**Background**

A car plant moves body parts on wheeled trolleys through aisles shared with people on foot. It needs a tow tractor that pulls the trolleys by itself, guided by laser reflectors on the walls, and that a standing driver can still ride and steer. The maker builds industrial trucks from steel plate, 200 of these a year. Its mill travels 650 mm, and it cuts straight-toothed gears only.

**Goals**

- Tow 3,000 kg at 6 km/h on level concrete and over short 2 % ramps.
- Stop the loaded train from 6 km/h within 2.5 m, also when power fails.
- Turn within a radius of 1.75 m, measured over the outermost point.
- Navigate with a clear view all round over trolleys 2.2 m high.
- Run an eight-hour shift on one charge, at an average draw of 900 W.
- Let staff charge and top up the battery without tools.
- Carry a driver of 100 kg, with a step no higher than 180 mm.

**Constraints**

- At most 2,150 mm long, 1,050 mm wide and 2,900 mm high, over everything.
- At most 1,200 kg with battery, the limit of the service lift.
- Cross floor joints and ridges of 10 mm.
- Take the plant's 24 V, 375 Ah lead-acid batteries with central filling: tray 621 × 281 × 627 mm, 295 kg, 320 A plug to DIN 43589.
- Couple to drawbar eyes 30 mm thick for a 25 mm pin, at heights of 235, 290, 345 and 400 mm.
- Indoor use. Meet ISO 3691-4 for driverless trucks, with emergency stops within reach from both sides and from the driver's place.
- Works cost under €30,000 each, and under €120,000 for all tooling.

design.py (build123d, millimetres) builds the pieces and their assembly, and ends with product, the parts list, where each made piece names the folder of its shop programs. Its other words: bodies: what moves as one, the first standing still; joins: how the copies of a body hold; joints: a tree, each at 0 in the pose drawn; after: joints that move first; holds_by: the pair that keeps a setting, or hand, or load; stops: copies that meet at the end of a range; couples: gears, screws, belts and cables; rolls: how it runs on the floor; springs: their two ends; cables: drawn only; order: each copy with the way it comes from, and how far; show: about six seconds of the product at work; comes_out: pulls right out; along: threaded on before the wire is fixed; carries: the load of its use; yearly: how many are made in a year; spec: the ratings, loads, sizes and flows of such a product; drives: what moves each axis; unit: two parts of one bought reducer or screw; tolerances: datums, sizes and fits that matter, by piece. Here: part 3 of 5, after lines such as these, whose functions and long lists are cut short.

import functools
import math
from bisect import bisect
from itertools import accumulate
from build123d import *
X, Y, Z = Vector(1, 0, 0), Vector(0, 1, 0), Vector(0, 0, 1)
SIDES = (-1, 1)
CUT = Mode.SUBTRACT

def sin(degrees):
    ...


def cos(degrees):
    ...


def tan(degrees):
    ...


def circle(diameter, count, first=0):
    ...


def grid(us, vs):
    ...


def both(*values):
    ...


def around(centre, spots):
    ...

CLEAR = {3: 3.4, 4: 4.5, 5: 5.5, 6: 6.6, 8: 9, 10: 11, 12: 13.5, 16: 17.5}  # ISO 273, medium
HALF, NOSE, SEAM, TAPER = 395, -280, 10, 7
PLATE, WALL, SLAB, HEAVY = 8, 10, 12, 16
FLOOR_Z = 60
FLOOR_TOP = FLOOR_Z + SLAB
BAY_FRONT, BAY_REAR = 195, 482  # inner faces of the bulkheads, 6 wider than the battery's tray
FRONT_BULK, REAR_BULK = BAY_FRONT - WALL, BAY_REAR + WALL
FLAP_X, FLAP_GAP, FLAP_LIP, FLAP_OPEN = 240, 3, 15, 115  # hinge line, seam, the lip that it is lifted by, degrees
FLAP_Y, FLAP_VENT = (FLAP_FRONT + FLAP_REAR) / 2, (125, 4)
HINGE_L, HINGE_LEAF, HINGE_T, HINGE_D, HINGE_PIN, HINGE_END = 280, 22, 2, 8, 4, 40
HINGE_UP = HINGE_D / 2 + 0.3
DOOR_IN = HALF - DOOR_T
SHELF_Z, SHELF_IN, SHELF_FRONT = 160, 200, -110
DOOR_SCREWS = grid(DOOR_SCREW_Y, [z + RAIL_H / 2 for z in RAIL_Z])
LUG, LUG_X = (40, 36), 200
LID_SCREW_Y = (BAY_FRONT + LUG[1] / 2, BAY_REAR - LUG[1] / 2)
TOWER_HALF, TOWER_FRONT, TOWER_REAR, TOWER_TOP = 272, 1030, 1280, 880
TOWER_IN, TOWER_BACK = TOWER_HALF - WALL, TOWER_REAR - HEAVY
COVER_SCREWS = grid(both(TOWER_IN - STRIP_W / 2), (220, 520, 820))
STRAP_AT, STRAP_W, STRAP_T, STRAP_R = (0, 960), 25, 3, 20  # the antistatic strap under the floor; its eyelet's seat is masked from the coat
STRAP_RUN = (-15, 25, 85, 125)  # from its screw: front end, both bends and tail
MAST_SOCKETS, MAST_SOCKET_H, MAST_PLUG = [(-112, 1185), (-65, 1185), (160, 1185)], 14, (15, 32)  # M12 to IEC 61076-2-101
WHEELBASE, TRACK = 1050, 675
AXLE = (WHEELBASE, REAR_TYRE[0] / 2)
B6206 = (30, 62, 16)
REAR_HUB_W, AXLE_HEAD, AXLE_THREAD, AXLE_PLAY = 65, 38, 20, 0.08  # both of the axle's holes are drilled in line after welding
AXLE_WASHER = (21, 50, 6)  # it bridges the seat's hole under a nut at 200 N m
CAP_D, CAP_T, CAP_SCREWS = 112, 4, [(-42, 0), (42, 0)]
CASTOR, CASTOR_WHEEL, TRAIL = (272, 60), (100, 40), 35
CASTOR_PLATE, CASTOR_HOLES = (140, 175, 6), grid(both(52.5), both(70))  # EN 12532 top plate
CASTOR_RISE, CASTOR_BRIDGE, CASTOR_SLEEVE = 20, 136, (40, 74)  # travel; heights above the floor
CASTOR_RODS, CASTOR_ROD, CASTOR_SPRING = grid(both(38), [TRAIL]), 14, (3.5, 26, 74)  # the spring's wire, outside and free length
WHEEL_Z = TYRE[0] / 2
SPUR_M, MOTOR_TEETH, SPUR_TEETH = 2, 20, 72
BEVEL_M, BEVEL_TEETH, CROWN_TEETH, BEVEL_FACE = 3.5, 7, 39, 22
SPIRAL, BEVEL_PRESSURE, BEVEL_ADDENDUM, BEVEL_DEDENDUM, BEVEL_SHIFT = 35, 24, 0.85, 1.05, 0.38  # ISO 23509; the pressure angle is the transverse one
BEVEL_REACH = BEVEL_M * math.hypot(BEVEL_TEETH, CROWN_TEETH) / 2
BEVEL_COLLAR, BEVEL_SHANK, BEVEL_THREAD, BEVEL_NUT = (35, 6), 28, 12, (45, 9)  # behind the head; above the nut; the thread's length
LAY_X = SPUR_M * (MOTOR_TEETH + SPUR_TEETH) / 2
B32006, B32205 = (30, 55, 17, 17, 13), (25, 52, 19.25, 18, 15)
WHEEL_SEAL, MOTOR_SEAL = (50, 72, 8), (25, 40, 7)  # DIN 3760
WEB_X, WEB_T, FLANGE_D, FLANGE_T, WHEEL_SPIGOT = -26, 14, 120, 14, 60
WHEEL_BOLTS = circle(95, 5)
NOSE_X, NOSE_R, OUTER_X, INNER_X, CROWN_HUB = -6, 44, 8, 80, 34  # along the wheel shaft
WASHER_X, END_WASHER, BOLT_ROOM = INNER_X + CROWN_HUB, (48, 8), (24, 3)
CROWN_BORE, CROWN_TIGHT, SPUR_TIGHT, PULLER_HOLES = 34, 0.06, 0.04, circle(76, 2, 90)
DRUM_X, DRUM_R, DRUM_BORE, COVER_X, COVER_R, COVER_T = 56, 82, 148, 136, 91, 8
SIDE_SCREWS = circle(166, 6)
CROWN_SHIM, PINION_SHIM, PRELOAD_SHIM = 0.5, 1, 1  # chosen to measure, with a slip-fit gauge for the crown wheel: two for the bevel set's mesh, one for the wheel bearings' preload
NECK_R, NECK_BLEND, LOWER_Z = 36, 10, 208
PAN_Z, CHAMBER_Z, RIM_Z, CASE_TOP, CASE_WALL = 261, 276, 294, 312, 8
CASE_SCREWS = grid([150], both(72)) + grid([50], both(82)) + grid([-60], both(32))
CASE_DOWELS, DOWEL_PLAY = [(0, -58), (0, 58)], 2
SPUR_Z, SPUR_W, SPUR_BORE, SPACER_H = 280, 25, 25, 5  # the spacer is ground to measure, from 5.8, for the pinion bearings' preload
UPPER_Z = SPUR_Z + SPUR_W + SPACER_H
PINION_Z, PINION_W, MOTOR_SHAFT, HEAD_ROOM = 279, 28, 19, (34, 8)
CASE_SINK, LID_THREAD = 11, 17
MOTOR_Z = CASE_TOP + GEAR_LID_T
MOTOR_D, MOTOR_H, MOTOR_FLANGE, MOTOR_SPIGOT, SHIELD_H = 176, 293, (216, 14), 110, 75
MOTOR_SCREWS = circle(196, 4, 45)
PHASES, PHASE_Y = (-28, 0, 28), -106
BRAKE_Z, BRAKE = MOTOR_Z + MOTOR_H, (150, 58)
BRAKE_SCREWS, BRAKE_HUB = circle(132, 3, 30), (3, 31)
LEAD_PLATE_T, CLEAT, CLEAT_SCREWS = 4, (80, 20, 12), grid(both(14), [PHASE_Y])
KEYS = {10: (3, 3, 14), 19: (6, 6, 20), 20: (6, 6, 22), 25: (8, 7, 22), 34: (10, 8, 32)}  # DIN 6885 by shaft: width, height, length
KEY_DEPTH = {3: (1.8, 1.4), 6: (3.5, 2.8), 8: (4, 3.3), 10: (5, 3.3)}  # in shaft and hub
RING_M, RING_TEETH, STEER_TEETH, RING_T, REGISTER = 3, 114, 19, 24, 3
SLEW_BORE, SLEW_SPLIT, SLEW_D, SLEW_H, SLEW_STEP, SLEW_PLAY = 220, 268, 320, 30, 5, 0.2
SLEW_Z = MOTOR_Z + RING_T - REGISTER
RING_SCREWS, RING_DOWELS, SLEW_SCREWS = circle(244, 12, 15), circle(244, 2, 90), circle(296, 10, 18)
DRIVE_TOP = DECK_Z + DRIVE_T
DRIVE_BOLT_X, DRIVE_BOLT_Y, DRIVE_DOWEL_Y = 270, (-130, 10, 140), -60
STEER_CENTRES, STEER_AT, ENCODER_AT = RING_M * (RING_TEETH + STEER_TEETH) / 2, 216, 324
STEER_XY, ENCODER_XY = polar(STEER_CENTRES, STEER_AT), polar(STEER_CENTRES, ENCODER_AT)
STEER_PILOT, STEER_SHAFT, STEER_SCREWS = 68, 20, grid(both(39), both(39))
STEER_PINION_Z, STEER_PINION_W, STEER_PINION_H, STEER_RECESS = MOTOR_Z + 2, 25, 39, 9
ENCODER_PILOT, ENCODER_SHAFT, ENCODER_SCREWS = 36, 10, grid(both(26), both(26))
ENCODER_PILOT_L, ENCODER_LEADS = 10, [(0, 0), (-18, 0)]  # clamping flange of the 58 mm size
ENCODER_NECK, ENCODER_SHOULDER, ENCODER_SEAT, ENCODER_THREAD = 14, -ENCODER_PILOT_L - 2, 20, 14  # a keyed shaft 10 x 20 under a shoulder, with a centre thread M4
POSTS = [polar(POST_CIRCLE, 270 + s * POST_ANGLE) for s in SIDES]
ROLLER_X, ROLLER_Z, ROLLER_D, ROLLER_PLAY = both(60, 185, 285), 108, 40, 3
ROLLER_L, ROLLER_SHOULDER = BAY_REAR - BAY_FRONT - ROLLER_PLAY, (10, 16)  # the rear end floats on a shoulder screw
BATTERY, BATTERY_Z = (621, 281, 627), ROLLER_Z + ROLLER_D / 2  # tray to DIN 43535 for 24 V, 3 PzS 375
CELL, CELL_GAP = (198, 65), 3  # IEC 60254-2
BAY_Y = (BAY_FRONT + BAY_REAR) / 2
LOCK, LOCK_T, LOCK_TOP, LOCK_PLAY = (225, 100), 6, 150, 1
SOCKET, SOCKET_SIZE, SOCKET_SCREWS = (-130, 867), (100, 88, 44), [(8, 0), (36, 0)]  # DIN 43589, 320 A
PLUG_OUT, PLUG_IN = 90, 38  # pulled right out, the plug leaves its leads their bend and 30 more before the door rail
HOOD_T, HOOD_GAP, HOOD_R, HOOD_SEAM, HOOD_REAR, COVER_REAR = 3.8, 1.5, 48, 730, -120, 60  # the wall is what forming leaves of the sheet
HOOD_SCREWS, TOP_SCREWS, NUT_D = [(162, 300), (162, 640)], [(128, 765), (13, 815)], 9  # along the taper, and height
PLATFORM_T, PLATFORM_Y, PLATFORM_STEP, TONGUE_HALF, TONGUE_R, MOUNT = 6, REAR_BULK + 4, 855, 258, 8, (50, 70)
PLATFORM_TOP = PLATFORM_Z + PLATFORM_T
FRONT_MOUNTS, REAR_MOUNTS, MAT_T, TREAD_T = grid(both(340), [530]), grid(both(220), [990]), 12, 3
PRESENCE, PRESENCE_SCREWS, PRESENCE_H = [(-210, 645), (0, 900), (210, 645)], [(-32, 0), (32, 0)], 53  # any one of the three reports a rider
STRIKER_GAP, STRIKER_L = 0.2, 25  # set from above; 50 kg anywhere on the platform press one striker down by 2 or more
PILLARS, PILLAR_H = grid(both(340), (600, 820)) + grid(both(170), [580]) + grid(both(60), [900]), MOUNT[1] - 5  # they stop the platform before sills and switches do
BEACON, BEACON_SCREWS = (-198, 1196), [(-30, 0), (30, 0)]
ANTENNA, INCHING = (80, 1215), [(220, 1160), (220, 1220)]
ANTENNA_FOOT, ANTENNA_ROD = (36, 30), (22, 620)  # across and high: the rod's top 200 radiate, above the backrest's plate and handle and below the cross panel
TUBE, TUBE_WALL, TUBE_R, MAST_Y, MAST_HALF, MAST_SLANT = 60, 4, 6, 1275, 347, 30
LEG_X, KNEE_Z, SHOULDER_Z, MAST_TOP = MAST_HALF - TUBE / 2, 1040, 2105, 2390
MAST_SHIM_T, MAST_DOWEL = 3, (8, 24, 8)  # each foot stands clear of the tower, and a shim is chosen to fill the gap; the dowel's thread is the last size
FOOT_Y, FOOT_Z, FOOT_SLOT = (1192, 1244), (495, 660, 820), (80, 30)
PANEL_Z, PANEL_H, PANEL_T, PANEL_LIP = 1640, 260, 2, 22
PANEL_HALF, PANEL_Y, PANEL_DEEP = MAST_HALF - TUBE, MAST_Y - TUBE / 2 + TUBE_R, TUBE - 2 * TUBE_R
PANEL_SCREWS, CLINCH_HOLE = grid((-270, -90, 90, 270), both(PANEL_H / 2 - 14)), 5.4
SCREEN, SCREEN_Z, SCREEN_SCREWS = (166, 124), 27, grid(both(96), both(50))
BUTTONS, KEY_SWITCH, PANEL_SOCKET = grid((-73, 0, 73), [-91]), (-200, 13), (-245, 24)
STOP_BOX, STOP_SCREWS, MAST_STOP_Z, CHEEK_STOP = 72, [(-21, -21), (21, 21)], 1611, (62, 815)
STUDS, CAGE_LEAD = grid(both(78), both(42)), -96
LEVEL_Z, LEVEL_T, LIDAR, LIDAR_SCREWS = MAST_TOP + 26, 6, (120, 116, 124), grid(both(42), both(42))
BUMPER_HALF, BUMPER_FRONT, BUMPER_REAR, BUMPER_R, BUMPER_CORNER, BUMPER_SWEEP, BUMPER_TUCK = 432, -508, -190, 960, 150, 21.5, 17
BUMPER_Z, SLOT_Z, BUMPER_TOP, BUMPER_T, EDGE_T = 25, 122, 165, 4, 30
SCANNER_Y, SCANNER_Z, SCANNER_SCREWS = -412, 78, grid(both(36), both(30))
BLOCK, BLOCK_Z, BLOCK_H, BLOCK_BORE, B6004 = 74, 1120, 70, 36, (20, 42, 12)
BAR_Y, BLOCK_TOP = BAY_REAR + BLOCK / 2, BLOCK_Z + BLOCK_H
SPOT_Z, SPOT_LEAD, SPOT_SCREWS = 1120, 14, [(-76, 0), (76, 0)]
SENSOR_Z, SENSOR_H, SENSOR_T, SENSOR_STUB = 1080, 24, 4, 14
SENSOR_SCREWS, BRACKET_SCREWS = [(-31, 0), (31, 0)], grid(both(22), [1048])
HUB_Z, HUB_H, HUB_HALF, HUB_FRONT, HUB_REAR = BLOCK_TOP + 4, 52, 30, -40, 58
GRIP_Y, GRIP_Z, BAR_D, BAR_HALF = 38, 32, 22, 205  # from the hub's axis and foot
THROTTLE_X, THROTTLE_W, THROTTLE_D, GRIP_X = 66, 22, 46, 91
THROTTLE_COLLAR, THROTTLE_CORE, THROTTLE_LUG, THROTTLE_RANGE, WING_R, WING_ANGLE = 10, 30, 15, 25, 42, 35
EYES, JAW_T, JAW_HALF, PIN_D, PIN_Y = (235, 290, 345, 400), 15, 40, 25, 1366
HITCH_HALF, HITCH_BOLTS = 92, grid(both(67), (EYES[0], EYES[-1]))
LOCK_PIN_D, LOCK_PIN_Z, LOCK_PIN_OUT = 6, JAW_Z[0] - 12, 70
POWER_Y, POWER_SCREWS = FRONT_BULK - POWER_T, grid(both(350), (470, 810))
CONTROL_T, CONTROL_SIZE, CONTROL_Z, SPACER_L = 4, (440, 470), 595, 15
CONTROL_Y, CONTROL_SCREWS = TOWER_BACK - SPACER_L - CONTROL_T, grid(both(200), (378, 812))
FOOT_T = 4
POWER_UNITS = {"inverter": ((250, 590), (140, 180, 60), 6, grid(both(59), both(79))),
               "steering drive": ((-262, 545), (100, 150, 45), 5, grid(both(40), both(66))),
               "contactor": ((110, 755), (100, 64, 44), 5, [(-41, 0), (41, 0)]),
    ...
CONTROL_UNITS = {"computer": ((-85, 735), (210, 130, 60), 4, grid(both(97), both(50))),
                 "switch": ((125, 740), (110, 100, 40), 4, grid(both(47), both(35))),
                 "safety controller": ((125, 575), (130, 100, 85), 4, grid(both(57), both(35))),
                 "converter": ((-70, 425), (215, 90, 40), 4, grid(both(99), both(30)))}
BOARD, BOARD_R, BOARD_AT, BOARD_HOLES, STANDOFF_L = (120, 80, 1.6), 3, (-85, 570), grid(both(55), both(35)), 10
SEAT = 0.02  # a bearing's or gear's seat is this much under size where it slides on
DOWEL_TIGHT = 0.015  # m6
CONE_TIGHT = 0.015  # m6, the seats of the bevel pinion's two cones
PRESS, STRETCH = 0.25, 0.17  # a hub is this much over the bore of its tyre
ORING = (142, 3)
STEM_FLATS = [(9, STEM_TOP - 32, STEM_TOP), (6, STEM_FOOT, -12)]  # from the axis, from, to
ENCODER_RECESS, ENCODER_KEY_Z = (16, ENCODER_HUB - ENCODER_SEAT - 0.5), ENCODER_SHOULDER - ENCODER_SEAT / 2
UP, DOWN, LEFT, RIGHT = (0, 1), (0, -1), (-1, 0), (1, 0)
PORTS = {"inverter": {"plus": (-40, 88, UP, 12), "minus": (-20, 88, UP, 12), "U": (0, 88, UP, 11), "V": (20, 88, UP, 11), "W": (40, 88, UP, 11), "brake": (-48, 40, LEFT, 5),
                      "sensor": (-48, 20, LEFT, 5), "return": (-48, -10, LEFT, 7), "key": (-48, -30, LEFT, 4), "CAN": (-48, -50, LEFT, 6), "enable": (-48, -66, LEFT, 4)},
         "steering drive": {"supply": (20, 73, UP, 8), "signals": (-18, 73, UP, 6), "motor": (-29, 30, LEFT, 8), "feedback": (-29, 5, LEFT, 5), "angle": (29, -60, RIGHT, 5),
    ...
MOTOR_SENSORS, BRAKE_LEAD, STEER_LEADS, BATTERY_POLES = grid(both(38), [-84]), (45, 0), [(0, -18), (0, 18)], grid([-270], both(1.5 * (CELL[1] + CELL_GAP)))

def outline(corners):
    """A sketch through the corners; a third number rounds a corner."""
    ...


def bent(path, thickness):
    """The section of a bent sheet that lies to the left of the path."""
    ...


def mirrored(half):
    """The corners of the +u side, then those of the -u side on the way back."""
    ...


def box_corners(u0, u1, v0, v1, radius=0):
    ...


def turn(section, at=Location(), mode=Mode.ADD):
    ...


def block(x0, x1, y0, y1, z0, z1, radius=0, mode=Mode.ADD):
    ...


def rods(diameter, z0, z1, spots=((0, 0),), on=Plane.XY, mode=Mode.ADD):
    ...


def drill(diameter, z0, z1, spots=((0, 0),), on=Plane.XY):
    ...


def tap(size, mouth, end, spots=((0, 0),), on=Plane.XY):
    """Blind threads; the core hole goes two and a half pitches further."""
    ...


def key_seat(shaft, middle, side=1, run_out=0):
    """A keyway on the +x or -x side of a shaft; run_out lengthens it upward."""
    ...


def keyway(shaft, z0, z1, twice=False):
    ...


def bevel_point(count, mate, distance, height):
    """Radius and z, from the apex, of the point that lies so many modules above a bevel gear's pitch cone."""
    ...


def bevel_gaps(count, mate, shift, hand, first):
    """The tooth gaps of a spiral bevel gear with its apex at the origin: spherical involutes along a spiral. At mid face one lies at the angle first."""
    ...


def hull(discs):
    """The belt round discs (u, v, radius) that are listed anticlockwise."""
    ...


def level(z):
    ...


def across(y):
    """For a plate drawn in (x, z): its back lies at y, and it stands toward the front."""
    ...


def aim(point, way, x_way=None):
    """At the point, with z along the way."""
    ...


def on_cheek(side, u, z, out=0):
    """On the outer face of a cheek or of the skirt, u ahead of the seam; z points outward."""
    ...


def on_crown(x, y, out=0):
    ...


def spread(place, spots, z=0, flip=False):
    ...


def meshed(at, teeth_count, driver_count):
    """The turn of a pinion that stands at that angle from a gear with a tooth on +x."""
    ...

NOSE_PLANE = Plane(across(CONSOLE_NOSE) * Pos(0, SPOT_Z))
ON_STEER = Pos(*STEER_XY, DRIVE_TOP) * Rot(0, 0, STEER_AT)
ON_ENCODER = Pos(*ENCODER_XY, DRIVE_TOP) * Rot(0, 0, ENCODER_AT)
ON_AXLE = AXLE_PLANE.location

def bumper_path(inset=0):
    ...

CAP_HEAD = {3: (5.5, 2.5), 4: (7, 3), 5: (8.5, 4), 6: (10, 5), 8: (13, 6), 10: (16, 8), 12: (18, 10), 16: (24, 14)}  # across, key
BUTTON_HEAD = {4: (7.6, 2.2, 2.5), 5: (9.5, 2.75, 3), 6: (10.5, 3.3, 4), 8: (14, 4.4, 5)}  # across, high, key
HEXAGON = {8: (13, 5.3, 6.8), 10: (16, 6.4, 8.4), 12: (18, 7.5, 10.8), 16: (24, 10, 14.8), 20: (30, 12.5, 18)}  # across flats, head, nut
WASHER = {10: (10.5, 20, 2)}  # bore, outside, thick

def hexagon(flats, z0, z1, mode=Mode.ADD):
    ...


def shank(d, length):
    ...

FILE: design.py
@functools.cache
def standard(name):
    """A screw, nut, washer or dowel by its name."""
    norm, size = name.split()
    d, length = [*map(float, size.lstrip("M").split("x")), 0][:2]
    with BuildPart() as part:
        if norm == "ISO4762":
            shank(d, length)
            turn([(0, 0), (CAP_HEAD[d][0] / 2, 0), (CAP_HEAD[d][0] / 2, d, d / 10), (0, d)])
            hexagon(CAP_HEAD[d][1], 0.45 * d, d, CUT)
        elif norm == "ISO7380":
            head, high, key = BUTTON_HEAD[d]
            shank(d, length)
            turn([(0, 0), (head / 2, 0), (head / 2, 0.15 * high), (0.45 * head, 0.4 * high), (0.34 * head, 0.75 * high), (0.23 * head, high), (0, high)])
            hexagon(key, 0.4 * high, high, CUT)
        elif norm == "ISO4017":
            shank(d, length)
            hexagon(HEXAGON[d][0], 0, HEXAGON[d][1])
        elif norm == "ISO4026":
            shank(d, length)
            hexagon(d / 2, -d / 2, 0, CUT)
        elif norm == "ISO2338":
            turn([(0, 0), (d / 2, 0, d / 10), (d / 2, length, d / 10), (0, length)])
        elif norm == "CLINCH":
            turn([(d / 2, -0.9), (CLINCH_HOLE / 2, -0.9), (CLINCH_HOLE / 2, 0), (3.95, 0), (3.95, 2), (d / 2, 2)])
        elif norm == "ISO7089":
            add(ring(*WASHER[d]))
        else:
            flats, _, high = HEXAGON[d]
            hexagon(flats, 0, high / 2 + 0.6 if norm == "ISO4035" else high)
            if norm == "ISO7040":
                turn([(0, high), (0.47 * flats, high), (0.4 * flats, high + 0.3 * d), (0, high + 0.3 * d)])
            drill(d, 0, 2 * d)
    return part.part


def ring(bore, outside, length):
    with BuildPart() as part:
        turn([(bore / 2, 0), (outside / 2, 0), (outside / 2, length), (bore / 2, length)])
    return part.part


def raceway(size):
    bore, outside, width, *_ = size
    middle = (bore + outside) / 4 + (outside - bore) / 10
    return lambda z: middle + (width / 2 - z) * tan(14)


def make_cone(size):
    """A taper roller bearing's cone with its rollers; its back face stands on z = 0."""
    bore, outside, width, wide, _ = size
    race, small = raceway(size), bore / 2 + (outside - bore) / 8
    with BuildPart() as cone:
        turn([(bore / 2, 0, 0.6), (race(width) - 0.5, 0), (race(width) - 0.5, 1.5), (race(1.5), 1.5), (race(wide - 1), wide - 1), (small, wide - 1), (small, wide), (bore / 2, wide, 0.3)])
    return cone.part


def make_cup(size):
    _, outside, width, _, wide = size
    race, front = raceway(size), width - wide
    with BuildPart() as cup:
        turn([(race(front) + 0.02, front), (outside / 2, front), (outside / 2, width, 0.6), (race(width) + 0.02, width)])
    return cup.part


def make_inner_ring(size):
    return ring(size[0], size[0] + 0.32 * (size[1] - size[0]), size[2])


def make_outer_ring(size):
    bore, outside, width = size
    land = (bore + 0.32 * (outside - bore)) / 2 + 0.05
    with BuildPart() as outer:
        turn([(land, 0.3), (outside / 2 - 3, 0.3), (outside / 2 - 3, 0), (outside / 2, 0, 0.3), (outside / 2, width, 0.3), (outside / 2 - 3, width), (outside / 2 - 3, width - 0.3), (land, width - 0.3)])
    return outer.part


def make_lip_seal(size):
    bore, outside, width = size
    with BuildPart() as seal:
        turn([(bore / 2, 0), (outside / 2, 0), (outside / 2, width, 0.5), (outside / 2 - 2, width), (outside / 2 - 2, 2), (bore / 2 + 2, 2), (bore / 2 + 2, width - 1), (bore / 2, width - 1)])
    return seal.part


def make_o_ring():
    with BuildPart() as o_ring:
        Torus((ORING[0] + ORING[1]) / 2, ORING[1] / 2)
    return o_ring.part


def make_key(shaft, square_end=False):
    """In its place on the shaft, about z = 0."""
    width, high, length = KEYS[shaft]
    with BuildPart() as key:
        with BuildSketch(Plane.YZ.offset(shaft / 2 - KEY_DEPTH[width][0])):
            SlotOverall(length, width, rotation=90)
            if square_end:
                add(outline(box_corners(-width / 2, width / 2, 0, length / 2)))
        extrude(amount=high)
    return key.part


def make_flanged(bore, body, length, flange, thick, key=0):
    """A plug, bush, button or rivet nut: its flange stands on z = 0, its body points to -z."""
    with BuildPart() as part:
        turn([(bore / 2, -length), (body / 2, -length, 0.5), (body / 2, 0), (flange / 2, 0), (flange / 2, thick, min(thick / 3, 3)), (bore / 2, thick)])
        if key:
            hexagon(key, thick - 6, thick, CUT)
    return part.part


def make_slot_grommet():
    with BuildPart() as grommet:
        for wider, z0, z1, mode in ((0.4, -WALL, 0, Mode.ADD), (6, 0, 1.5, Mode.ADD), (-3, -WALL, 1.5, CUT)):
            with BuildSketch(Plane.XY.offset(z0)):
                SlotOverall(*(size + wider for size in FOOT_SLOT))
            extrude(amount=z1 - z0, mode=mode)
    return grommet.part


def make_ring_nut(bore, flats, high):
    with BuildPart() as nut:
        hexagon(flats, 0, high)
        drill(bore, 0, high)
    return nut.part


def make_tyre(size):
    outside, width, bore = size
    with BuildPart() as tyre:
        half = [(width / 2, (bore + STRETCH) / 2), (width / 2, bore / 2 + 7), (width / 2 - 5, outside / 2, 6)]
        revolve(Plane.ZX.location * outline(mirrored(half)), Axis.Z)
    return tyre.part


# ---------------------------------------------------------------- bought: drive
def make_bevel_pinion():
    """With its shaft; z = 0 is the wheel's axis. The collar behind the head is the lower bearing's shoulder, and all goes on from the shank's end."""
    toe, heel = (bevel_point(BEVEL_TEETH, CROWN_TEETH, distance, BEVEL_ADDENDUM + BEVEL_SHIFT) for distance in (BEVEL_REACH - BEVEL_FACE, BEVEL_REACH))
    collar, nut, gear, top = (z - WHEEL_Z for z in (LOWER_Z - PINION_SHIM, LOWER_Z + B32006[2], SPUR_Z, UPPER_Z + B32205[3]))
    lower, upper = ((size[0] + CONE_TIGHT) / 2 for size in (B32006, B32205))
    with BuildPart() as pinion:
        turn([(0, toe[1]), toe, heel, (heel[0], collar - BEVEL_COLLAR[1]), (BEVEL_COLLAR[0] / 2, collar - BEVEL_COLLAR[1] + 2), (BEVEL_COLLAR[0] / 2, collar), (lower, collar), (lower, nut - 2),
              (B32006[0] / 2, nut - 1), (B32006[0] / 2, nut + BEVEL_THREAD), (BEVEL_SHANK / 2, nut + BEVEL_THREAD + 1), (BEVEL_SHANK / 2, gear), ((SPUR_BORE + SPUR_TIGHT) / 2, gear),
              ((SPUR_BORE + SPUR_TIGHT) / 2, gear + SPUR_W), (upper, gear + SPUR_W + 2), (upper, top, 1), (0, top)])
        add(bevel_gaps(BEVEL_TEETH, CROWN_TEETH, BEVEL_SHIFT, 1, -SPUR_TURN.orientation.Z), mode=CUT)
        key_seat(SPUR_BORE, gear + SPUR_W / 2)
    return pinion.part


def make_crown_wheel():
    apex = Pos(0, 0, LAY_X)
    (toe, toe_z), (heel, heel_z) = (bevel_point(CROWN_TEETH, BEVEL_TEETH, distance, BEVEL_ADDENDUM - BEVEL_SHIFT) for distance in (BEVEL_REACH - BEVEL_FACE, BEVEL_REACH))
    hub, recess = INNER_X + CROWN_SHIM, LAY_X + toe_z + 6
    with BuildPart() as crown:
        turn([(CROWN_BORE / 2, hub, 1), (25, hub), (30, hub + 5), (30, recess), (toe, recess), (toe, LAY_X + toe_z), (heel, LAY_X + heel_z), (heel, WASHER_X + 8, 4),
              (27, WASHER_X + 8), (27, WASHER_X), (CROWN_BORE / 2, WASHER_X)])
        add([apex * gap for gap in bevel_gaps(CROWN_TEETH, BEVEL_TEETH, -BEVEL_SHIFT, -1, 90 + 180 / CROWN_TEETH)], mode=CUT)
        keyway(CROWN_BORE, INNER_X, WASHER_X, twice=True)
        drill(8, recess, WASHER_X + 8, PULLER_HOLES)
    return crown.part


TIE_RODS, TIE_CIRCLE = 4, MOTOR_D + 12


def make_traction_motor():
    """The stator with its flange; z = 0 is the mounting face."""
    top = MOTOR_H - SHIELD_H
    with BuildPart() as motor:
        turn([(MOTOR_SEAL[1] / 2, -4), (MOTOR_SPIGOT / 2, -4, 0.5), (MOTOR_SPIGOT / 2, 0), (MOTOR_FLANGE[0] / 2, 0), (MOTOR_FLANGE[0] / 2, MOTOR_FLANGE[1], 1), (MOTOR_D / 2, MOTOR_FLANGE[1]),
              (MOTOR_D / 2, top), (50.5, top), (50.5, 30), (12.55, 30), (12.55, 3), (MOTOR_SEAL[1] / 2, 3)])
        rods(6, MOTOR_FLANGE[1], top, circle(TIE_CIRCLE, TIE_RODS))
        drill(CLEAR[8], 0, MOTOR_FLANGE[1], MOTOR_SCREWS)
    return motor.part


def make_motor_end_shield():
    top, foot = MOTOR_H, MOTOR_H - SHIELD_H
    with BuildPart() as shield:
        turn([(50.5, foot), (MOTOR_D / 2 + 1, foot), (MOTOR_D / 2 + 1, top, 5), (12.55, top), (12.55, top - 25), (50.5, top - 25)])
        with Locations((0, 0, foot + 42)), PolarLocations(MOTOR_D / 2, 24, 7.5):
            Box(16, 10, 44, mode=CUT)
        rods(20, foot, foot + 14, circle(TIE_CIRCLE, TIE_RODS))
        block(-44, 44, PHASE_Y - 12, -70, foot + 14, foot + 46, 4)
        rods(16, foot + 46, foot + 62, [(u, PHASE_Y) for u in PHASES])
        rods(12, foot + 46, top - 8, MOTOR_SENSORS)
        tap(6, top, top - 14, BRAKE_SCREWS)
    return shield.part


def make_traction_rotor():
    foot, shoulder, top = PINION_Z + 0.5 - MOTOR_Z, PINION_Z + PINION_W - MOTOR_Z, MOTOR_H + BRAKE_HUB[1] - 0.5
    with BuildPart() as rotor:
        turn([(0, foot), (MOTOR_SHAFT / 2, foot, 0.5), (MOTOR_SHAFT / 2, shoulder), (12.5, shoulder, 0.5), (12.5, 30.1), (50, 30.1), (50, MOTOR_H - 25.1), (12.5, MOTOR_H - 25.1),
              (12.5, MOTOR_H + BRAKE_HUB[0]), (10, MOTOR_H + BRAKE_HUB[0]), (10, top, 1), (0, top)])
        key_seat(MOTOR_SHAFT, shoulder - PINION_W / 2)
        key_seat(20, MOTOR_H + 17)
        drill(8, foot, foot + 18)
        drill(8, top - 18, top)
    return rotor.part


def make_brake():
    with BuildPart() as brake:
        turn([(58, 0), (BRAKE[0] / 2, 0), (BRAKE[0] / 2, 8), (BRAKE[0] / 2 - 4, 8), (BRAKE[0] / 2 - 4, 16), (BRAKE[0] / 2, 16), (BRAKE[0] / 2, BRAKE[1], 2), (24, BRAKE[1], 1), (24, 16), (58, 16)])
        turn([(24, 0), (58, 0), (58, 7.7), (24, 7.7)])
        drill(CLEAR[6], 0, BRAKE[1], BRAKE_SCREWS)
        rods(12, BRAKE[1], BRAKE[1] + 10, [BRAKE_LEAD])
    return brake.part


def make_brake_disc():
    """One solid with its keyed hub, on whose spline it floats"""
    foot, top = BRAKE_HUB
    with BuildPart() as disc:
        turn([(10 + SEAT / 2, foot), (20, foot), (20, 7.9), (56, 7.9), (56, 15.8), (20, 15.8), (20, top), (10 + SEAT / 2, top)])
        keyway(20, foot, top)
    return disc.part


def make_motor_cleat():
    with BuildPart() as cleat:
        block(-CLEAT[0] / 2, CLEAT[0] / 2, PHASE_Y - CLEAT[1] / 2, PHASE_Y + CLEAT[1] / 2, 0, CLEAT[2], 3)
        drill(11, 0, CLEAT[2], grid(PHASES, [PHASE_Y]))
        drill(CLEAR[4], 0, CLEAT[2], CLEAT_SCREWS)
    return cleat.part


def make_slewing_inner():
    middle = (SLEW_H + SLEW_STEP) / 2
    with BuildPart() as inner:
        turn([(SLEW_BORE / 2, 0), (SLEW_SPLIT / 2, 0, 0.5), (SLEW_SPLIT / 2, middle - 5), (SLEW_SPLIT / 2 - 5, middle), (SLEW_SPLIT / 2, middle + 5), (SLEW_SPLIT / 2, SLEW_H), (SLEW_BORE / 2, SLEW_H)])
        drill(CLEAR[8], 0, SLEW_H, RING_SCREWS)
    return inner.part


def make_slewing_outer():
    middle, bore, top = (SLEW_H + SLEW_STEP) / 2, SLEW_SPLIT / 2 + 0.06, SLEW_H + SLEW_STEP
    with BuildPart() as outer:
        turn([(bore, SLEW_STEP), (SLEW_D / 2, SLEW_STEP), (SLEW_D / 2, top, 0.5), (bore, top), (bore, middle + 5), (bore - 5, middle), (bore, middle - 5)])
        drill(10, SLEW_STEP, top, SLEW_SCREWS)
    return outer.part


STEER_SHOULDER = STEER_PINION_Z + STEER_PINION_H - DRIVE_TOP
SERVO_SHAFT, SERVO_ROTOR, SERVO_RATIO = 14, (42, 60), 50


def make_steering_gearbox():
    with BuildPart() as gearbox:
        block(-48, 48, -48, 48, 0, 12, 8)
        turn([(0, STEER_SHOULDER + 4), (STEER_PILOT / 2, STEER_SHOULDER + 4, 1), (STEER_PILOT / 2, 0), (45, 0), (45, 92, 2), (0, 92)])
        turn([(0, STEER_SHOULDER), (12.55, STEER_SHOULDER), (12.55, 9.9), (30, 9.9), (30, 30.1), (0, 30.1)], mode=CUT)
        drill(SERVO_SHAFT + 0.1, 30, 92)
        drill(CLEAR[8], 0, 12, STEER_SCREWS)
    return gearbox.part


def make_steering_motor():
    with BuildPart() as motor:
        rods(84, 92, 225)
        for z in (100, 195):
            with Locations(*[(0, 0, z + 9 * k) for k in range(3)]):
                Cylinder(45, 5)
        rods(70, 225, 245)
        rods(14, 245, 257, STEER_LEADS)
        drill(SERVO_SHAFT + 0.1, 92, 220.1)
        drill(SERVO_ROTOR[0] + 0.8, 119.9, 120.1 + SERVO_ROTOR[1])
    return motor.part


def make_steering_rotor():
    with BuildPart() as rotor:
        rods(SERVO_SHAFT, 16, 220)
        rods(SERVO_ROTOR[0], 120, 120 + SERVO_ROTOR[1])
    return rotor.part


def make_steering_output():
    foot = STEER_PINION_Z + STEER_RECESS + 0.5 - DRIVE_TOP
    with BuildPart() as output:
        turn([(0, foot), (STEER_SHAFT / 2, foot, 0.5), (STEER_SHAFT / 2, STEER_SHOULDER), (12.5, STEER_SHOULDER), (12.5, 10), (29.5, 10), (29.5, 30), (0, 30)])
        drill(SERVO_SHAFT + 0.2, 15.9, 30)
        key_seat(STEER_SHAFT, STEER_SHOULDER - 15)
        drill(8, foot, foot + 18)
    return output.part


def make_encoder():
    with BuildPart() as encoder:
        block(-32, 32, -32, 32, 0, 5, 5)
        turn([(0, -ENCODER_PILOT_L), (ENCODER_PILOT / 2, -ENCODER_PILOT_L, 1), (ENCODER_PILOT / 2, 0), (29, 0), (29, 52, 3), (0, 52)])
        rods(14, 52, 64, ENCODER_LEADS)
        turn([(0, -ENCODER_PILOT_L), (ENCODER_NECK / 2 + 0.05, -ENCODER_PILOT_L), (ENCODER_NECK / 2 + 0.05, 9.9), (15, 9.9), (15, 14.1), (0, 14.1)], mode=CUT)
        drill(CLEAR[4], 0, 5, ENCODER_SCREWS)
    return encoder.part


def make_encoder_shaft():
    foot = ENCODER_SHOULDER - ENCODER_SEAT
    with BuildPart() as shaft:
        turn([(0, foot), (ENCODER_SHAFT / 2, foot, 0.5), (ENCODER_SHAFT / 2, ENCODER_SHOULDER), (ENCODER_NECK / 2, ENCODER_SHOULDER), (ENCODER_NECK / 2, 10), (14.5, 10), (14.5, 14), (0, 14)])
        key_seat(ENCODER_SHAFT, ENCODER_KEY_Z)
        drill(4, foot, foot + ENCODER_THREAD)
    return shaft.part


def make_centre_switch():
    with BuildPart() as switch:
        turn([(0, MOTOR_Z + 2 - DRIVE_TOP), (6, MOTOR_Z + 2 - DRIVE_TOP, 0.5), (6, 14), (4, 14), (4, 22), (0, 22)])
    return switch.part

def make_castor_plate():
    """z = 0 is the floor."""
    under = SHELF_Z - CASTOR_PLATE[2]
    with BuildPart() as plate:
        block(-CASTOR_PLATE[0] / 2, CASTOR_PLATE[0] / 2, -CASTOR_PLATE[1] / 2, CASTOR_PLATE[1] / 2, under, SHELF_Z, 8)
        turn([(0, CASTOR_BRIDGE - 4), (16, CASTOR_BRIDGE - 4), (16, CASTOR_BRIDGE - 0.1), (10, CASTOR_BRIDGE - 0.1), (10, under - 8), (42, under - 8), (42, under), (0, under)])
        drill(CLEAR[12], under, SHELF_Z, CASTOR_HOLES)
    return plate.part


def make_castor_fork():
    """The swivel's bridge with two guide rods; their heads and shoulders end the carrier's travel."""
    top, low, high = SHELF_Z - CASTOR_PLATE[2] - 8.05, CASTOR_SLEEVE[0], CASTOR_SLEEVE[1] + CASTOR_RISE
    with BuildPart() as fork:
        extrude(level(CASTOR_BRIDGE) * hull([(0, 0, 42), *[(*at, 15) for at in CASTOR_RODS[::-1]]]), top - CASTOR_BRIDGE, dir=Z)
        drill(20.1, CASTOR_BRIDGE, top)
        for d, z0, z1 in ((CASTOR_ROD + 8, low - 5, low), (CASTOR_ROD, low, high), (CASTOR_ROD + 4, high, CASTOR_BRIDGE)):
            rods(d, z0, z1, CASTOR_RODS)
    return fork.part


def make_castor_carrier():
    """The axle, with a sleeve at each end."""
    with BuildPart() as carrier:
        rods(15, CASTOR_RODS[0][0], CASTOR_RODS[1][0], [(TRAIL, CASTOR_WHEEL[0] / 2)], Plane.YZ)
        rods(2 * CASTOR_RODS[1][0] - CASTOR_WHEEL[1] - 6, *CASTOR_SLEEVE, CASTOR_RODS)
        drill(CASTOR_ROD + 0.1, *CASTOR_SLEEVE, CASTOR_RODS)
    return carrier.part


def make_castor_spring():
    wire, outside, _ = CASTOR_SPRING
    return ring(outside - 2 * wire, outside, CASTOR_BRIDGE - CASTOR_SLEEVE[1])


def make_castor_wheel():
    outside, width = CASTOR_WHEEL
    with BuildPart() as wheel:
        revolve(Plane.ZX.location * outline(mirrored([(width / 2 + 2.9, 7.55), (width / 2 + 2.9, 14), (width / 2 - 4, 16), (width / 2 - 4, 34), (width / 2, 36), (width / 2, outside / 2, 4)])), Axis.Z)
    return wheel.part


# ---------------------------------------------------------------- bought: battery and electrics
def make_roller():
    half = ROLLER_L / 2
    with BuildPart() as roller:
        turn([(4, -half), (7.5, -half), (7.5, 5 - half), (ROLLER_D / 2, 5 - half, 2), (ROLLER_D / 2, half - 5, 2), (7.5, half - 5), (7.5, half), (4, half), (4, half - 20), (0, half - 20), (0, 20 - half), (4, 20 - half)])
    return roller.part


CELL_TOP = BATTERY[2] - 30
CELL_X, CELL_Y = ([(k - (count - 1) / 2) * (size + CELL_GAP) for k in range(count)] for count, size in zip((3, 4), CELL))
CELLS = grid(CELL_X, CELL_Y)


def make_battery_tray():
    long, wide, high = BATTERY
    with BuildPart() as tray:
        block(-long / 2, long / 2, -wide / 2, wide / 2, 0, high, 6)
        block(5 - long / 2, long / 2 - 5, 4 - wide / 2, wide / 2 - 4, 5, high, mode=CUT)
        drill(25, -long, long, [(0, high - 18)], Plane.YZ)
    return tray.part


def make_battery_cells():
    long, wide, _ = BATTERY
    with BuildPart() as cells:
        block(5 - long / 2, long / 2 - 5, 4 - wide / 2, wide / 2 - 4, 5, CELL_TOP - 12)
        with Locations(*[(u, v, CELL_TOP - 6) for u, v in CELLS]):
            Box(*CELL, 12)
        rods(34, CELL_TOP, CELL_TOP + 14, CELLS)
        with Locations(*[(u, v, CELL_TOP + 6) for u, v in grid(both(CELL_X[2] / 2), CELL_Y)]):
            Box(84, 20, 12)
        turns = -BATTERY_POLES[0][0]
        with Locations(*[(u, v, CELL_TOP + 6) for u, v in [(-turns, 0), *grid([turns], both(CELL[1] + CELL_GAP))]]):
            Box(20, 88, 12)
        rods(22, CELL_TOP, CELL_TOP + 25, BATTERY_POLES)
    return cells.part


def make_battery_socket():
    long, wide, thick = SOCKET_SIZE
    with BuildPart() as socket:
        block(-long / 2, long / 2, -wide / 2, wide / 2, 0, thick, 4)
        block(-long / 2, PLUG_IN + 1 - long / 2, 5 - wide / 2, wide / 2 - 5, 5, thick - 5, mode=CUT)
        drill(CLEAR[6], 0, thick, SOCKET_SCREWS)
    return socket.part


def make_battery_plug():
    long, wide, thick = SOCKET_SIZE
    mouth, end = -long / 2, -long / 2 - PLUG_OUT
    with BuildPart() as plug:
        block(mouth, mouth + PLUG_IN, 4.98 - wide / 2, wide / 2 - 4.98, 5, thick - 5)
        block(end, mouth, -wide / 2, wide / 2, 2, thick, 4)
        block(end + 3, mouth - 3, -8, 8, thick, thick + 40, 3)
        block(end + 11, mouth - 11, -8, 8, thick, thick + 28, mode=CUT)
    return plug.part


def make_hinge_leaf():
    """The fixed leaf, with the pin, the end knuckles and their stop lugs; z = 0 is the lid's face."""
    half, on_axis = HINGE_L / 2, [(0, HINGE_UP)]
    stop = lambda far: (far * cos(FLAP_OPEN) + (HINGE_UP - HINGE_T) * sin(FLAP_OPEN), HINGE_UP + far * sin(FLAP_OPEN) - (HINGE_UP - HINGE_T) * cos(FLAP_OPEN))
    with BuildPart() as leaf:
        block(-HINGE_LEAF, -HINGE_D / 2 - 0.5, -half, half, 0, HINGE_T)
        rods(HINGE_PIN, -half, half, on_axis, Plane.XZ)
        for s in SIDES:
            rods(HINGE_D, s * (half - HINGE_END), s * half, on_axis, Plane.XZ)
            extrude(Plane.XZ.offset(s * (half - HINGE_END / 2)).location * outline([(-10, 1), (0, HINGE_UP - 1), stop(5), stop(9), (-6, stop(9)[1] - 2)]), HINGE_END / 4, both=True)
    return leaf.part


def make_hinge_wing():
    half, middle, on_axis = HINGE_L / 2, HINGE_L / 2 - HINGE_END - 0.2, [(0, HINGE_UP)]
    with BuildPart() as wing:
        block(HINGE_D / 2 + 0.5, HINGE_LEAF, -half, half, 0, HINGE_T)
        block(0, HINGE_LEAF, -middle, middle, 0, HINGE_T)
        rods(HINGE_D, -middle, middle, on_axis, Plane.XZ)
        drill(HINGE_PIN + 0.1, -middle, middle, on_axis, Plane.XZ)
    return wing.part


def make_shoulder_screw():
    """z = 0 is its shoulder."""
    d, long = ROLLER_SHOULDER
    with BuildPart() as screw:
        shank(8, 13)
        turn([(0, 0), (d / 2, 0), (d / 2, long), (8, long), (8, long + 7, 0.8), (0, long + 7)])
        hexagon(5, long + 3, long + 7, CUT)
    return screw.part


def make_pull_dowel():
    """z = 0 is its tapped end."""
    d, long, deep = MAST_DOWEL
    radius = (d + DOWEL_TIGHT) / 2
    with BuildPart() as dowel:
        turn([(0, -long), (radius, -long, 0.8), (radius, 0, 0.4), (0, 0)])
        drill(5, 0, -deep)
    return dowel.part


def make_pillar():
    with BuildPart() as pillar:
        shank(8, SLAB)
        hexagon(17, 0, PILLAR_H)
    return pillar.part


def make_antistatic_strap():
    """z = 0 is the ground, on which its tail trails"""
    front, upper, lower, tail = STRAP_RUN
    under = FLOOR_Z - STRAP_T
    with BuildPart() as strap:
        section = bent([(front, under), (upper, under, STRAP_R), (lower, 0, STRAP_R + STRAP_T), (tail, 0)], STRAP_T)
        extrude(Plane.YZ.location * section, STRAP_W / 2, both=True)
        drill(CLEAR[8], under, FLOOR_Z)
    return strap.part


def make_mast_socket():
    with BuildPart() as socket:
        shank(20, 10)
        hexagon(24, 0, 5)
        rods(18, 5, MAST_SOCKET_H)
        drill(12, MAST_SOCKET_H - 9, MAST_SOCKET_H)
    return socket.part


def make_unit(name):
    """A closed unit on a foot plate; its terminals and plugs lie on the lid."""
    _, (wide, high, deep), d, spots = {**POWER_UNITS, **CONTROL_UNITS}[name]
    half = max(u for u, v in spots) - 9
    with BuildPart() as unit:
        block(-wide / 2, wide / 2, -high / 2, high / 2, 0, FOOT_T, 4)
        if name == "horn":
            turn([(0, FOOT_T), (high / 2, FOOT_T), (high / 2, deep, 6), (22, deep), (18, deep - 6), (0, deep - 6)])
        else:
            block(-half, half, -high / 2, high / 2, FOOT_T, deep, 4)
        if name in ("computer", "converter"):
            with Locations((0, 0, deep)), GridLocations(10, 1, 15, 1):
                Box(5, high - 64, 16, mode=CUT)
        if name == "cleat":
            for u, _, way, lead in PORTS["inverter"].values():
                if way == UP:
                    drill(lead, -high, high, [(u, POWER_UNITS["inverter"][1][2] + lead / 2 + 1)], Plane.XZ)
        drill(CLEAR[d], 0, FOOT_T, spots)
        for u, v, way, lead in PORTS[name].values():
            with Locations(aim((u, v, deep + lead / 2 + 1), (*way, 0)) * Pos(0, 0, -9)):
                Cylinder(lead / 2 + 2.5, 18)
    return unit.part


def make_standoff():
    with BuildPart() as standoff:
        shank(3, CONTROL_T)
        hexagon(5.5, 0, STANDOFF_L)
        drill(3, STANDOFF_L - 7, STANDOFF_L)
    return standoff.part


def make_platform_mount():
    with BuildPart() as mount:
        shank(8, SLAB)
        turn([(0, 0), (MOUNT[0] / 2, 0), (MOUNT[0] / 2, 3), (MOUNT[0] / 2 - 6, MOUNT[1] / 2), (MOUNT[0] / 2, MOUNT[1] - 3), (MOUNT[0] / 2, MOUNT[1]), (4, MOUNT[1]), (4, MOUNT[1] - 15), (0, MOUNT[1] - 15)])
    return mount.part


def make_presence_switch():
    with BuildPart() as switch:
        block(-40, 40, -16, 16, 0, FOOT_T, 4)
        block(-20, 20, -16, 16, FOOT_T, 32, 3)
        turn([(0, 32), (9, 32), (9, 42), (6, 42), (6, PRESENCE_H, 1), (0, PRESENCE_H)])
        drill(CLEAR[5], 0, FOOT_T, PRESENCE_SCREWS)
    return switch.part


STOP_BASE, STOP_LID = 18, 54


def make_stop_base():
    with BuildPart() as base:
        block(-STOP_BOX / 2, STOP_BOX / 2, -STOP_BOX / 2, STOP_BOX / 2, 0, STOP_BASE, 8)
        drill(CLEAR[4], 0, STOP_BASE, STOP_SCREWS)
    return base.part


def make_stop_lid():
    with BuildPart() as lid:
        block(-STOP_BOX / 2, STOP_BOX / 2, -STOP_BOX / 2, STOP_BOX / 2, STOP_BASE, STOP_LID, 8)
        fillet(faces().sort_by(Axis.Z)[-1].edges(), 4)
        drill(9, STOP_BASE, STOP_LID, STOP_SCREWS)
    return lid.part


def make_mushroom(diameter, body=0):
    """A stop button's head on z = 0; body is the length of its threaded barrel."""
    with BuildPart() as head:
        revolve(Plane.XZ.location * outline([(0, 0), (14, 0), (14, 10), (diameter / 2, 10), (diameter / 2, 23, 7), (0, 27)]), Axis.Z)
        if body:
            shank(22, body)
    return head.part


def make_push_button():
    with BuildPart() as button:
        shank(22, 30)
        turn([(0, 0), (13, 0), (13, 4, 1), (9.5, 4), (9.5, 6, 0.5), (0, 6)])
    return button.part


def make_key_switch():
    with BuildPart() as switch:
        shank(22, 30)
        turn([(0, 0), (14, 0), (14, 9, 2), (0, 9)])
        extrude(Plane.YZ.location * outline([(-4, 9), (4, 9), (11, 18, 4), (11, 32, 6), (-11, 32, 6), (-11, 18, 4)]), 1.2, both=True)
    return switch.part


def make_antenna():
    (foot, foot_h), (rod, top) = ANTENNA_FOOT, ANTENNA_ROD
    with BuildPart() as antenna:
        shank(22, 20)
        revolve(Plane.XZ.location * outline([(0, 0), (foot / 2, 0), (foot / 2, foot_h, 4), (rod / 2, foot_h), (rod / 2, top, 8), (0, top)]), Axis.Z)
    return antenna.part


def make_touch_panel():
    """Behind the cross panel's face, z = 0."""
    with BuildPart() as panel:
        block(-106, 106, -76, 76, -36, -PANEL_T, 5)
        drill(4, -PANEL_T, -PANEL_T - 10, SCREEN_SCREWS)
    return panel.part


def make_screen():
    with BuildPart() as screen:
        block(1 - SCREEN[0] / 2, SCREEN[0] / 2 - 1, 1 - SCREEN[1] / 2, SCREEN[1] / 2 - 1, -PANEL_T, 0, 3)
    return screen.part


def make_beacon_base():
    with BuildPart() as base:
        turn([(0, 0), (60, 0), (60, 44, 3), (0, 44)])
        drill(6, 0, 12, BEACON_SCREWS)
    return base.part


def make_beacon_lens():
    with BuildPart() as lens:
        revolve(Plane.XZ.location * outline([(0, 44), (57, 44), (57, 84, 15), (38, 116, 30), (36, 196, 26), (0, 196)]), Axis.Z)
    return lens.part


def make_lidar():
    wide, deep, high = LIDAR
    with BuildPart() as lidar:
        block(-wide / 2, wide / 2, -deep / 2, deep / 2, 0, high, 14)
        chamfer(faces().sort_by(Axis.Z)[-1].edges(), 6)
        rods(16, -wide / 2 - 10, -wide / 2, [(0, 60)], Plane.YZ)
        drill(6, 0, 13, LIDAR_SCREWS)
    return lidar.part


def make_lidar_window():
    with BuildPart() as window:
        revolve(Plane.XZ.location * outline([(0, LIDAR[2]), (48, LIDAR[2]), (53, LIDAR[2] + 58, 6), (44, LIDAR[2] + 76, 12), (0, LIDAR[2] + 78)]), Axis.Z)
    return window.part


def make_safety_scanner():
    with BuildPart() as scanner:
        block(-52, 52, -50, 50, 0, 48, 12)
        rods(16, -62, -50, [(-25, 24)], Plane.XZ)
        drill(5, 0, 11, SCANNER_SCREWS)
    return scanner.part


def make_scanner_window():
    with BuildPart() as window:
        turn([(0, 48), (36, 48), (43, 74), (43, 80, 1.5), (0, 80)])
    return window.part


def make_contact_edge():
    with BuildPart() as edge:
        extrude(bent(bumper_path(), EDGE_T), SLOT_Z - BUMPER_Z, dir=Z)
        rims = [e for e in edges() if abs(e.tangent_at(0.5).Z) < 0.1 and e.center().Y < BUMPER_REAR - 1 and outline(bumper_path(EDGE_T / 2)).distance_to(e.center().project_to_plane(Plane.XY)) > 5]
        fillet(rims, 12)
    return edge.part


SPOT_LENSES = [(-31, 0), (31, 0)]


def make_spot_lamp():
    with BuildPart() as lamp:
        with BuildSketch():
            SlotOverall(172, 40)
        extrude(amount=5)
        with BuildSketch():
            SlotOverall(136, 78)
        extrude(amount=52)
        fillet(faces().sort_by(Axis.Z)[-1].edges(), 6)
        drill(54, 46, 52, SPOT_LENSES)
        drill(CLEAR[6], 0, 5, SPOT_SCREWS)
    return lamp.part


def make_spot_lens():
    with BuildPart() as lens:
        revolve(Plane.XZ.location * outline([(0, 46), (27, 46), (27, 53), (15, 61, 30), (0, 61)]), Axis.Z)
    return lens.part


def make_angle_sensor():
    with BuildPart() as sensor:
        turn([(9, 0), (24, 0), (24, SENSOR_H, 1), (10.05, SENSOR_H), (10.05, 18.1), (16, 18.1), (16, 3.9), (9, 3.9)])
        for u, v in SENSOR_SCREWS:
            block(*sorted((0.7 * u, 1.2 * u)), -7, 7, 0, FOOT_T)
        drill(CLEAR[4], 0, FOOT_T, SENSOR_SCREWS)
    return sensor.part


def make_angle_rotor():
    with BuildPart() as rotor:
        turn([(0, 4), (15.5, 4), (15.5, 18), (10, 18), (10, SENSOR_H), (0, SENSOR_H)])
        with BuildSketch():
            Circle(SENSOR_STUB / 2 + 0.02)
            add(outline(box_corners(-10, 10, -10, -STEM_FLATS[1][0] - 0.02)), mode=CUT)
        extrude(amount=SENSOR_H, mode=CUT)
    return rotor.part


def make_grip():
    with BuildPart() as grip:
        bore = BAR_D / 2 - 0.3
        revolve(Plane.XZ.location * outline([(bore, 0), (20, 0), (20, 5), (15.5, 8), (18, 58, 200), (15.5, 112), (bore, 112)]), Axis.Z)
    return grip.part


def sector(radius, angle, z0, z1, mode=Mode.ADD):
    revolve((Plane.XZ.location * outline(box_corners(0, radius, z0, z1))).rotate(Axis.Z, -angle), Axis.Z, 2 * angle, mode=mode)


def make_throttle():
    """The collar that is fast on the bar; its lug ends the butterfly's travel."""
    with BuildPart() as throttle:
        turn([(0, 0), (THROTTLE_D / 2, 0, 1), (THROTTLE_D / 2, THROTTLE_COLLAR), (THROTTLE_CORE / 2, THROTTLE_COLLAR), (THROTTLE_CORE / 2, THROTTLE_W - 2), (THROTTLE_CORE / 2 + 3, THROTTLE_W - 2),
              (THROTTLE_CORE / 2 + 3, THROTTLE_W), (0, THROTTLE_W)])
        sector(THROTTLE_CORE / 2 + 4, THROTTLE_LUG, THROTTLE_COLLAR, THROTTLE_COLLAR + 4)
        drill(BAR_D + 0.1, 0, THROTTLE_W)
        drill(4, 0, -THROTTLE_D, [(0, THROTTLE_COLLAR / 2)], Plane.YZ)
    return throttle.part


def make_butterfly():
    """One wing for forward, one for reverse."""
    low, high = THROTTLE_COLLAR + 0.1, THROTTLE_W - 2.1
    with BuildPart() as butterfly:
        rods(THROTTLE_D, low, high)
        for s in SIDES:
            extrude(level(low) * Rot(0, 0, s * WING_ANGLE) * outline([(15, -7), (WING_R, -4, 3), (WING_R, 4, 3), (15, 7)]), high - low, dir=Z)
        drill(THROTTLE_CORE + 0.1, low, high)
        sector(THROTTLE_CORE / 2 + 4.3, THROTTLE_LUG + THROTTLE_RANGE, low, low + 4.2, CUT)
    return butterfly.part


def make_lock_pin():
    """z = 0 is its shoulder. The two balls that lock it are left out"""
    with BuildPart() as pin:
        turn([(0, -PIN_D - 7), (LOCK_PIN_D / 2, -PIN_D - 7, 0.6), (LOCK_PIN_D / 2, 0), (5.5, 0), (5.5, 20), (10, 22), (10, 26, 1), (3, 26), (3, 32, 1), (0, 32)])
    return pin.part


def make_hitch_knob():
    with BuildPart() as knob:
        with Locations((0, 0, 18)):
            Sphere(20)
        split(bisect_by=Plane.XY)
        shank(10, 14)
    return knob.part


# ---------------------------------------------------------------- where the pieces lie
def outward(side, x, spots):
    return [aim((side * x, y, z), side * X) for y, z in spots]


def upward(z, spots, way=1):
    return [aim((x, y, z), way * Z) for x, y in spots]


def forward(y, spots, way=1):
    return [aim((x, y, z), -way * Y) for x, z in spots]


def sided(places):
    return [place for s in SIDES for place in places(s)]


def on_rear_axle(side, x):
    return aim((side * x, *AXLE), side * X)


def on_axle(x, flip=False):
    return ON_AXLE * Pos(0, 0, x) * Rot(180 * flip, 0, 0)


def on_lay(z, flip=False):
    return Pos(LAY_X, 0, z) * Rot(180 * flip, 0, 0)


def on_bar(side, x):
    return aim((side * x, BAR_Y + GRIP_Y, HUB_Z + GRIP_Z), side * X, Y)


def on_hinge(side):
    return on_crown(side * FLAP_X, FLAP_Y) * Rot(0, 0, 90 - 90 * side)


def on_unit(name):
    units, y = (POWER_UNITS, POWER_Y) if name in POWER_UNITS else (CONTROL_UNITS, CONTROL_Y)
    return across(y) * Pos(units[name][0])


def unit_screws(units, d):
    return [place for name, (_, _, size, spots) in units.items() if size == d for place in spread(on_unit(name), spots, FOOT_T)]


def cheek_place(side):
    return aim(on_cheek(side, 0, 0, -PLATE * (side < 0)).position, (-cos(TAPER), side * sin(TAPER), 0), (-side * sin(TAPER), -cos(TAPER), 0))


def mast_place(side, x, z, lean):
    return aim((side * x, MAST_Y, z), (side * sin(lean), 0, cos(lean)), (side * cos(lean), 0, -sin(lean)))


SPUR_TURN = meshed(0, SPUR_TEETH, MOTOR_TEETH)
STEER_TURN, ENCODER_TURN = (meshed(at, STEER_TEETH, RING_TEETH) for at in (STEER_AT, ENCODER_AT))
ON_STEER_PINION = Pos(*STEER_XY, 0) * STEER_TURN
ON_ENCODER_PINION = Pos(*ENCODER_XY, 0) * ENCODER_TURN
ON_PANEL = across(PANEL_Y) * Pos(0, PANEL_Z)
ON_HUB = Pos(0, BAR_Y, HUB_Z)
ON_CAGE = Pos(0, MAST_Y, MAST_TOP)
ON_SPOT = NOSE_PLANE.location * level(HOOD_GAP)
ON_BOARD = across(CONTROL_Y - STANDOFF_L) * Pos(BOARD_AT)
ON_SOCKET = aim((SOCKET[0], BAY_FRONT, SOCKET[1]), Y, X)
ON_BATTERY = Pos(0, BAY_Y, BATTERY_Z)
ON_PANEL_SOCKET = aim((PANEL_SOCKET[0], PANEL_Y + PANEL_SOCKET[1], PANEL_Z - PANEL_H / 2), -Z)
ON_MAST_SOCKETS = upward(TOWER_TOP, MAST_SOCKETS) + [ON_PANEL_SOCKET]
CASTORS = [(s * CASTOR[0], CASTOR[1]) for s in SIDES]
SPRING_SPOTS = [spot for at in CASTORS for spot in around(at, CASTOR_RODS)]
STOPS = [on_cheek(s, *CHEEK_STOP) for s in SIDES] + [aim((s * MAST_HALF, MAST_Y, MAST_STOP_Z), s * X, s * Y) for s in SIDES]
REAR_BEARINGS = sided(lambda s: [on_rear_axle(s, (TRACK - REAR_HUB_W) / 2), on_rear_axle(s, (TRACK + REAR_HUB_W) / 2 - B6206[2])])
STEM_BEARINGS = [Pos(0, BAR_Y, z) for z in (BLOCK_Z, BLOCK_TOP - B6004[2])]
BUTTON_PLACES = spread(ON_PANEL, BUTTONS) + upward(TOWER_TOP, INCHING)
UNDER_TOP, LEVEL_TOP, BRAKE_TOP = TOWER_TOP - PLATE, LEVEL_Z + LEVEL_T, BRAKE_Z + BRAKE[1]
STUD_SPOTS = around((0, MAST_Y), STUDS)

# Small parts that go on along their own z axis: name, what is bought, places
SMALL = {
    "Axle cap screw": ("ISO7380 M8x12", sided(lambda s: outward(s, HALF + CAP_T, around(AXLE, CAP_SCREWS)))),
    "Axle washer": ("hardened washer DIN 6340 M20, 21 x 50 x 6", [on_rear_axle(s, TOWER_IN) * Rot(180, 0, 0) for s in SIDES]),
    "Axle nut": ("ISO7040 M20", [on_rear_axle(s, TOWER_IN - AXLE_WASHER[2]) * Rot(180, 0, 0) for s in SIDES]),
    "Castor bolt": ("ISO4017 M12x20", [p for at in CASTORS for p in upward(SHELF_Z - CASTOR_PLATE[2], around(at, CASTOR_HOLES), -1)]),
    "Strap screw, thread lock": ("ISO7380 M8x12", upward(FLOOR_Z - STRAP_T, [STRAP_AT], -1)),
    "Roller screw": ("ISO4762 M8x25", forward(FRONT_BULK, grid(ROLLER_X, [ROLLER_Z]))),
    "Roller shoulder screw": ("shoulder screw ISO 7379, 10 x 16, M8", forward(BAY_FRONT + ROLLER_L, grid(ROLLER_X, [ROLLER_Z]), -1)),
    "Case dowel": ("ISO2338 8x20", upward(CASE_TOP - 10, CASE_DOWELS)),
    "Case screw": ("ISO4762 M8x30", upward(MOTOR_Z - CASE_SINK, CASE_SCREWS)),
    "Ring dowel": ("ISO2338 8x30", upward(MOTOR_Z - 10, RING_DOWELS)),
    "Ring screw": ("ISO4762 M8x65", upward(SLEW_Z + SLEW_H, RING_SCREWS)),
    "Slewing screw": ("ISO4762 M10x35", upward(DRIVE_TOP, SLEW_SCREWS)),
    "Motor screw": ("ISO4762 M8x25", upward(MOTOR_Z + MOTOR_FLANGE[1], MOTOR_SCREWS)),
    "Brake screw": ("ISO4762 M6x70", upward(BRAKE_TOP + LEAD_PLATE_T, BRAKE_SCREWS)),
    "Side cover screw": ("ISO4762 M6x20", spread(on_axle(COVER_X + COVER_T), SIDE_SCREWS)),
    "Cleat screw": ("ISO4762 M4x16", upward(BRAKE_TOP + LEAD_PLATE_T + CLEAT[2], CLEAT_SCREWS)),
    "Wheel bolt": ("ISO4017 M12x30", spread(on_axle(WEB_X - WEB_T), WHEEL_BOLTS, flip=True)),
    "Crown bolt, thread lock": ("ISO4017 M12x30", [on_axle(WASHER_X + END_WASHER[1])]),
    "Pinion screw, thread lock": ("ISO7380 M8x16", upward(PINION_Z - 3, [(0, 0)], -1) + upward(STEER_PINION_Z + STEER_RECESS - 3, [STEER_XY], -1)),
    "Brake hub screw, thread lock": ("ISO7380 M8x16", upward(BRAKE_Z + BRAKE_HUB[1] + 3, [(0, 0)])),
    "Gearmotor screw": ("ISO4762 M8x20", spread(ON_STEER, STEER_SCREWS, 12)),
    "Encoder screw": ("ISO4762 M4x12", spread(ON_ENCODER, ENCODER_SCREWS, 5)),
    "Encoder washer": ("washer DIN 9021 M4, 12 x 1", upward(STEER_PINION_Z + ENCODER_RECESS[1], [ENCODER_XY], -1)),
    "Encoder end screw, thread lock": ("ISO4762 M4x12", upward(STEER_PINION_Z + ENCODER_RECESS[1] - 1, [ENCODER_XY], -1)),
    "Post bolt": ("ISO4017 M16x40", upward(DRIVE_TOP, POSTS)),
    "Drive dowel": ("ISO2338 10x30", upward(DRIVE_TOP - 30, grid(both(DRIVE_BOLT_X), [DRIVE_DOWEL_Y]))),
    "Drive bolt": ("ISO4017 M12x35", upward(DRIVE_TOP, grid(both(DRIVE_BOLT_X), DRIVE_BOLT_Y))),
    "Power plate screw": ("ISO4762 M8x20", forward(POWER_Y, POWER_SCREWS)),
    "Inverter screw": ("ISO4762 M6x12", unit_screws(POWER_UNITS, 6)),
    "Power unit screw": ("ISO4762 M5x12", unit_screws(POWER_UNITS, 5)),
    "Control plate screw": ("ISO4762 M6x30", forward(CONTROL_Y, CONTROL_SCREWS)),
    "Control unit screw": ("ISO4762 M4x10", unit_screws(CONTROL_UNITS, 4)),
    "Board screw": ("ISO4762 M3x6", spread(ON_BOARD, BOARD_HOLES, BOARD[2])),
    "Socket screw": ("ISO4762 M6x55", spread(ON_SOCKET, SOCKET_SCREWS, SOCKET_SIZE[2])),
    "Hitch bolt": ("ISO4762 M16x35", forward(TOWER_REAR + HEAVY, HITCH_BOLTS, -1)),
    "Platform screw": ("ISO7380 M8x20", upward(PLATFORM_TOP, FRONT_MOUNTS) + upward(PLATFORM_TOP + TREAD_T, REAR_MOUNTS)),
    "Presence screw": ("ISO4762 M5x12", [p for at in PRESENCE for p in upward(FLOOR_TOP + FOOT_T, around(at, PRESENCE_SCREWS))]),
    "Striker": ("ISO4026 M6x25", upward(FLOOR_TOP + PRESENCE_H + STRIKER_GAP + STRIKER_L, PRESENCE)),
    "Door screw": ("ISO7380 M8x10", sided(lambda s: outward(s, HALF, DOOR_SCREWS))),

    "Battery lock screw": ("ISO4762 M8x16", sided(lambda s: outward(s, DOOR_IN, [LOCK]))),
    "Lid screw": ("ISO7380 M6x12", [on_crown(x, y) for x, y in grid(both(LUG_X), LID_SCREW_Y)]),
    "Hood screw": ("ISO7380 M6x20", [on_cheek(s, *spot) for s in SIDES for spot in HOOD_SCREWS + TOP_SCREWS]),
    "Tower cover screw": ("ISO7380 M6x12", forward(TOWER_FRONT, COVER_SCREWS)),
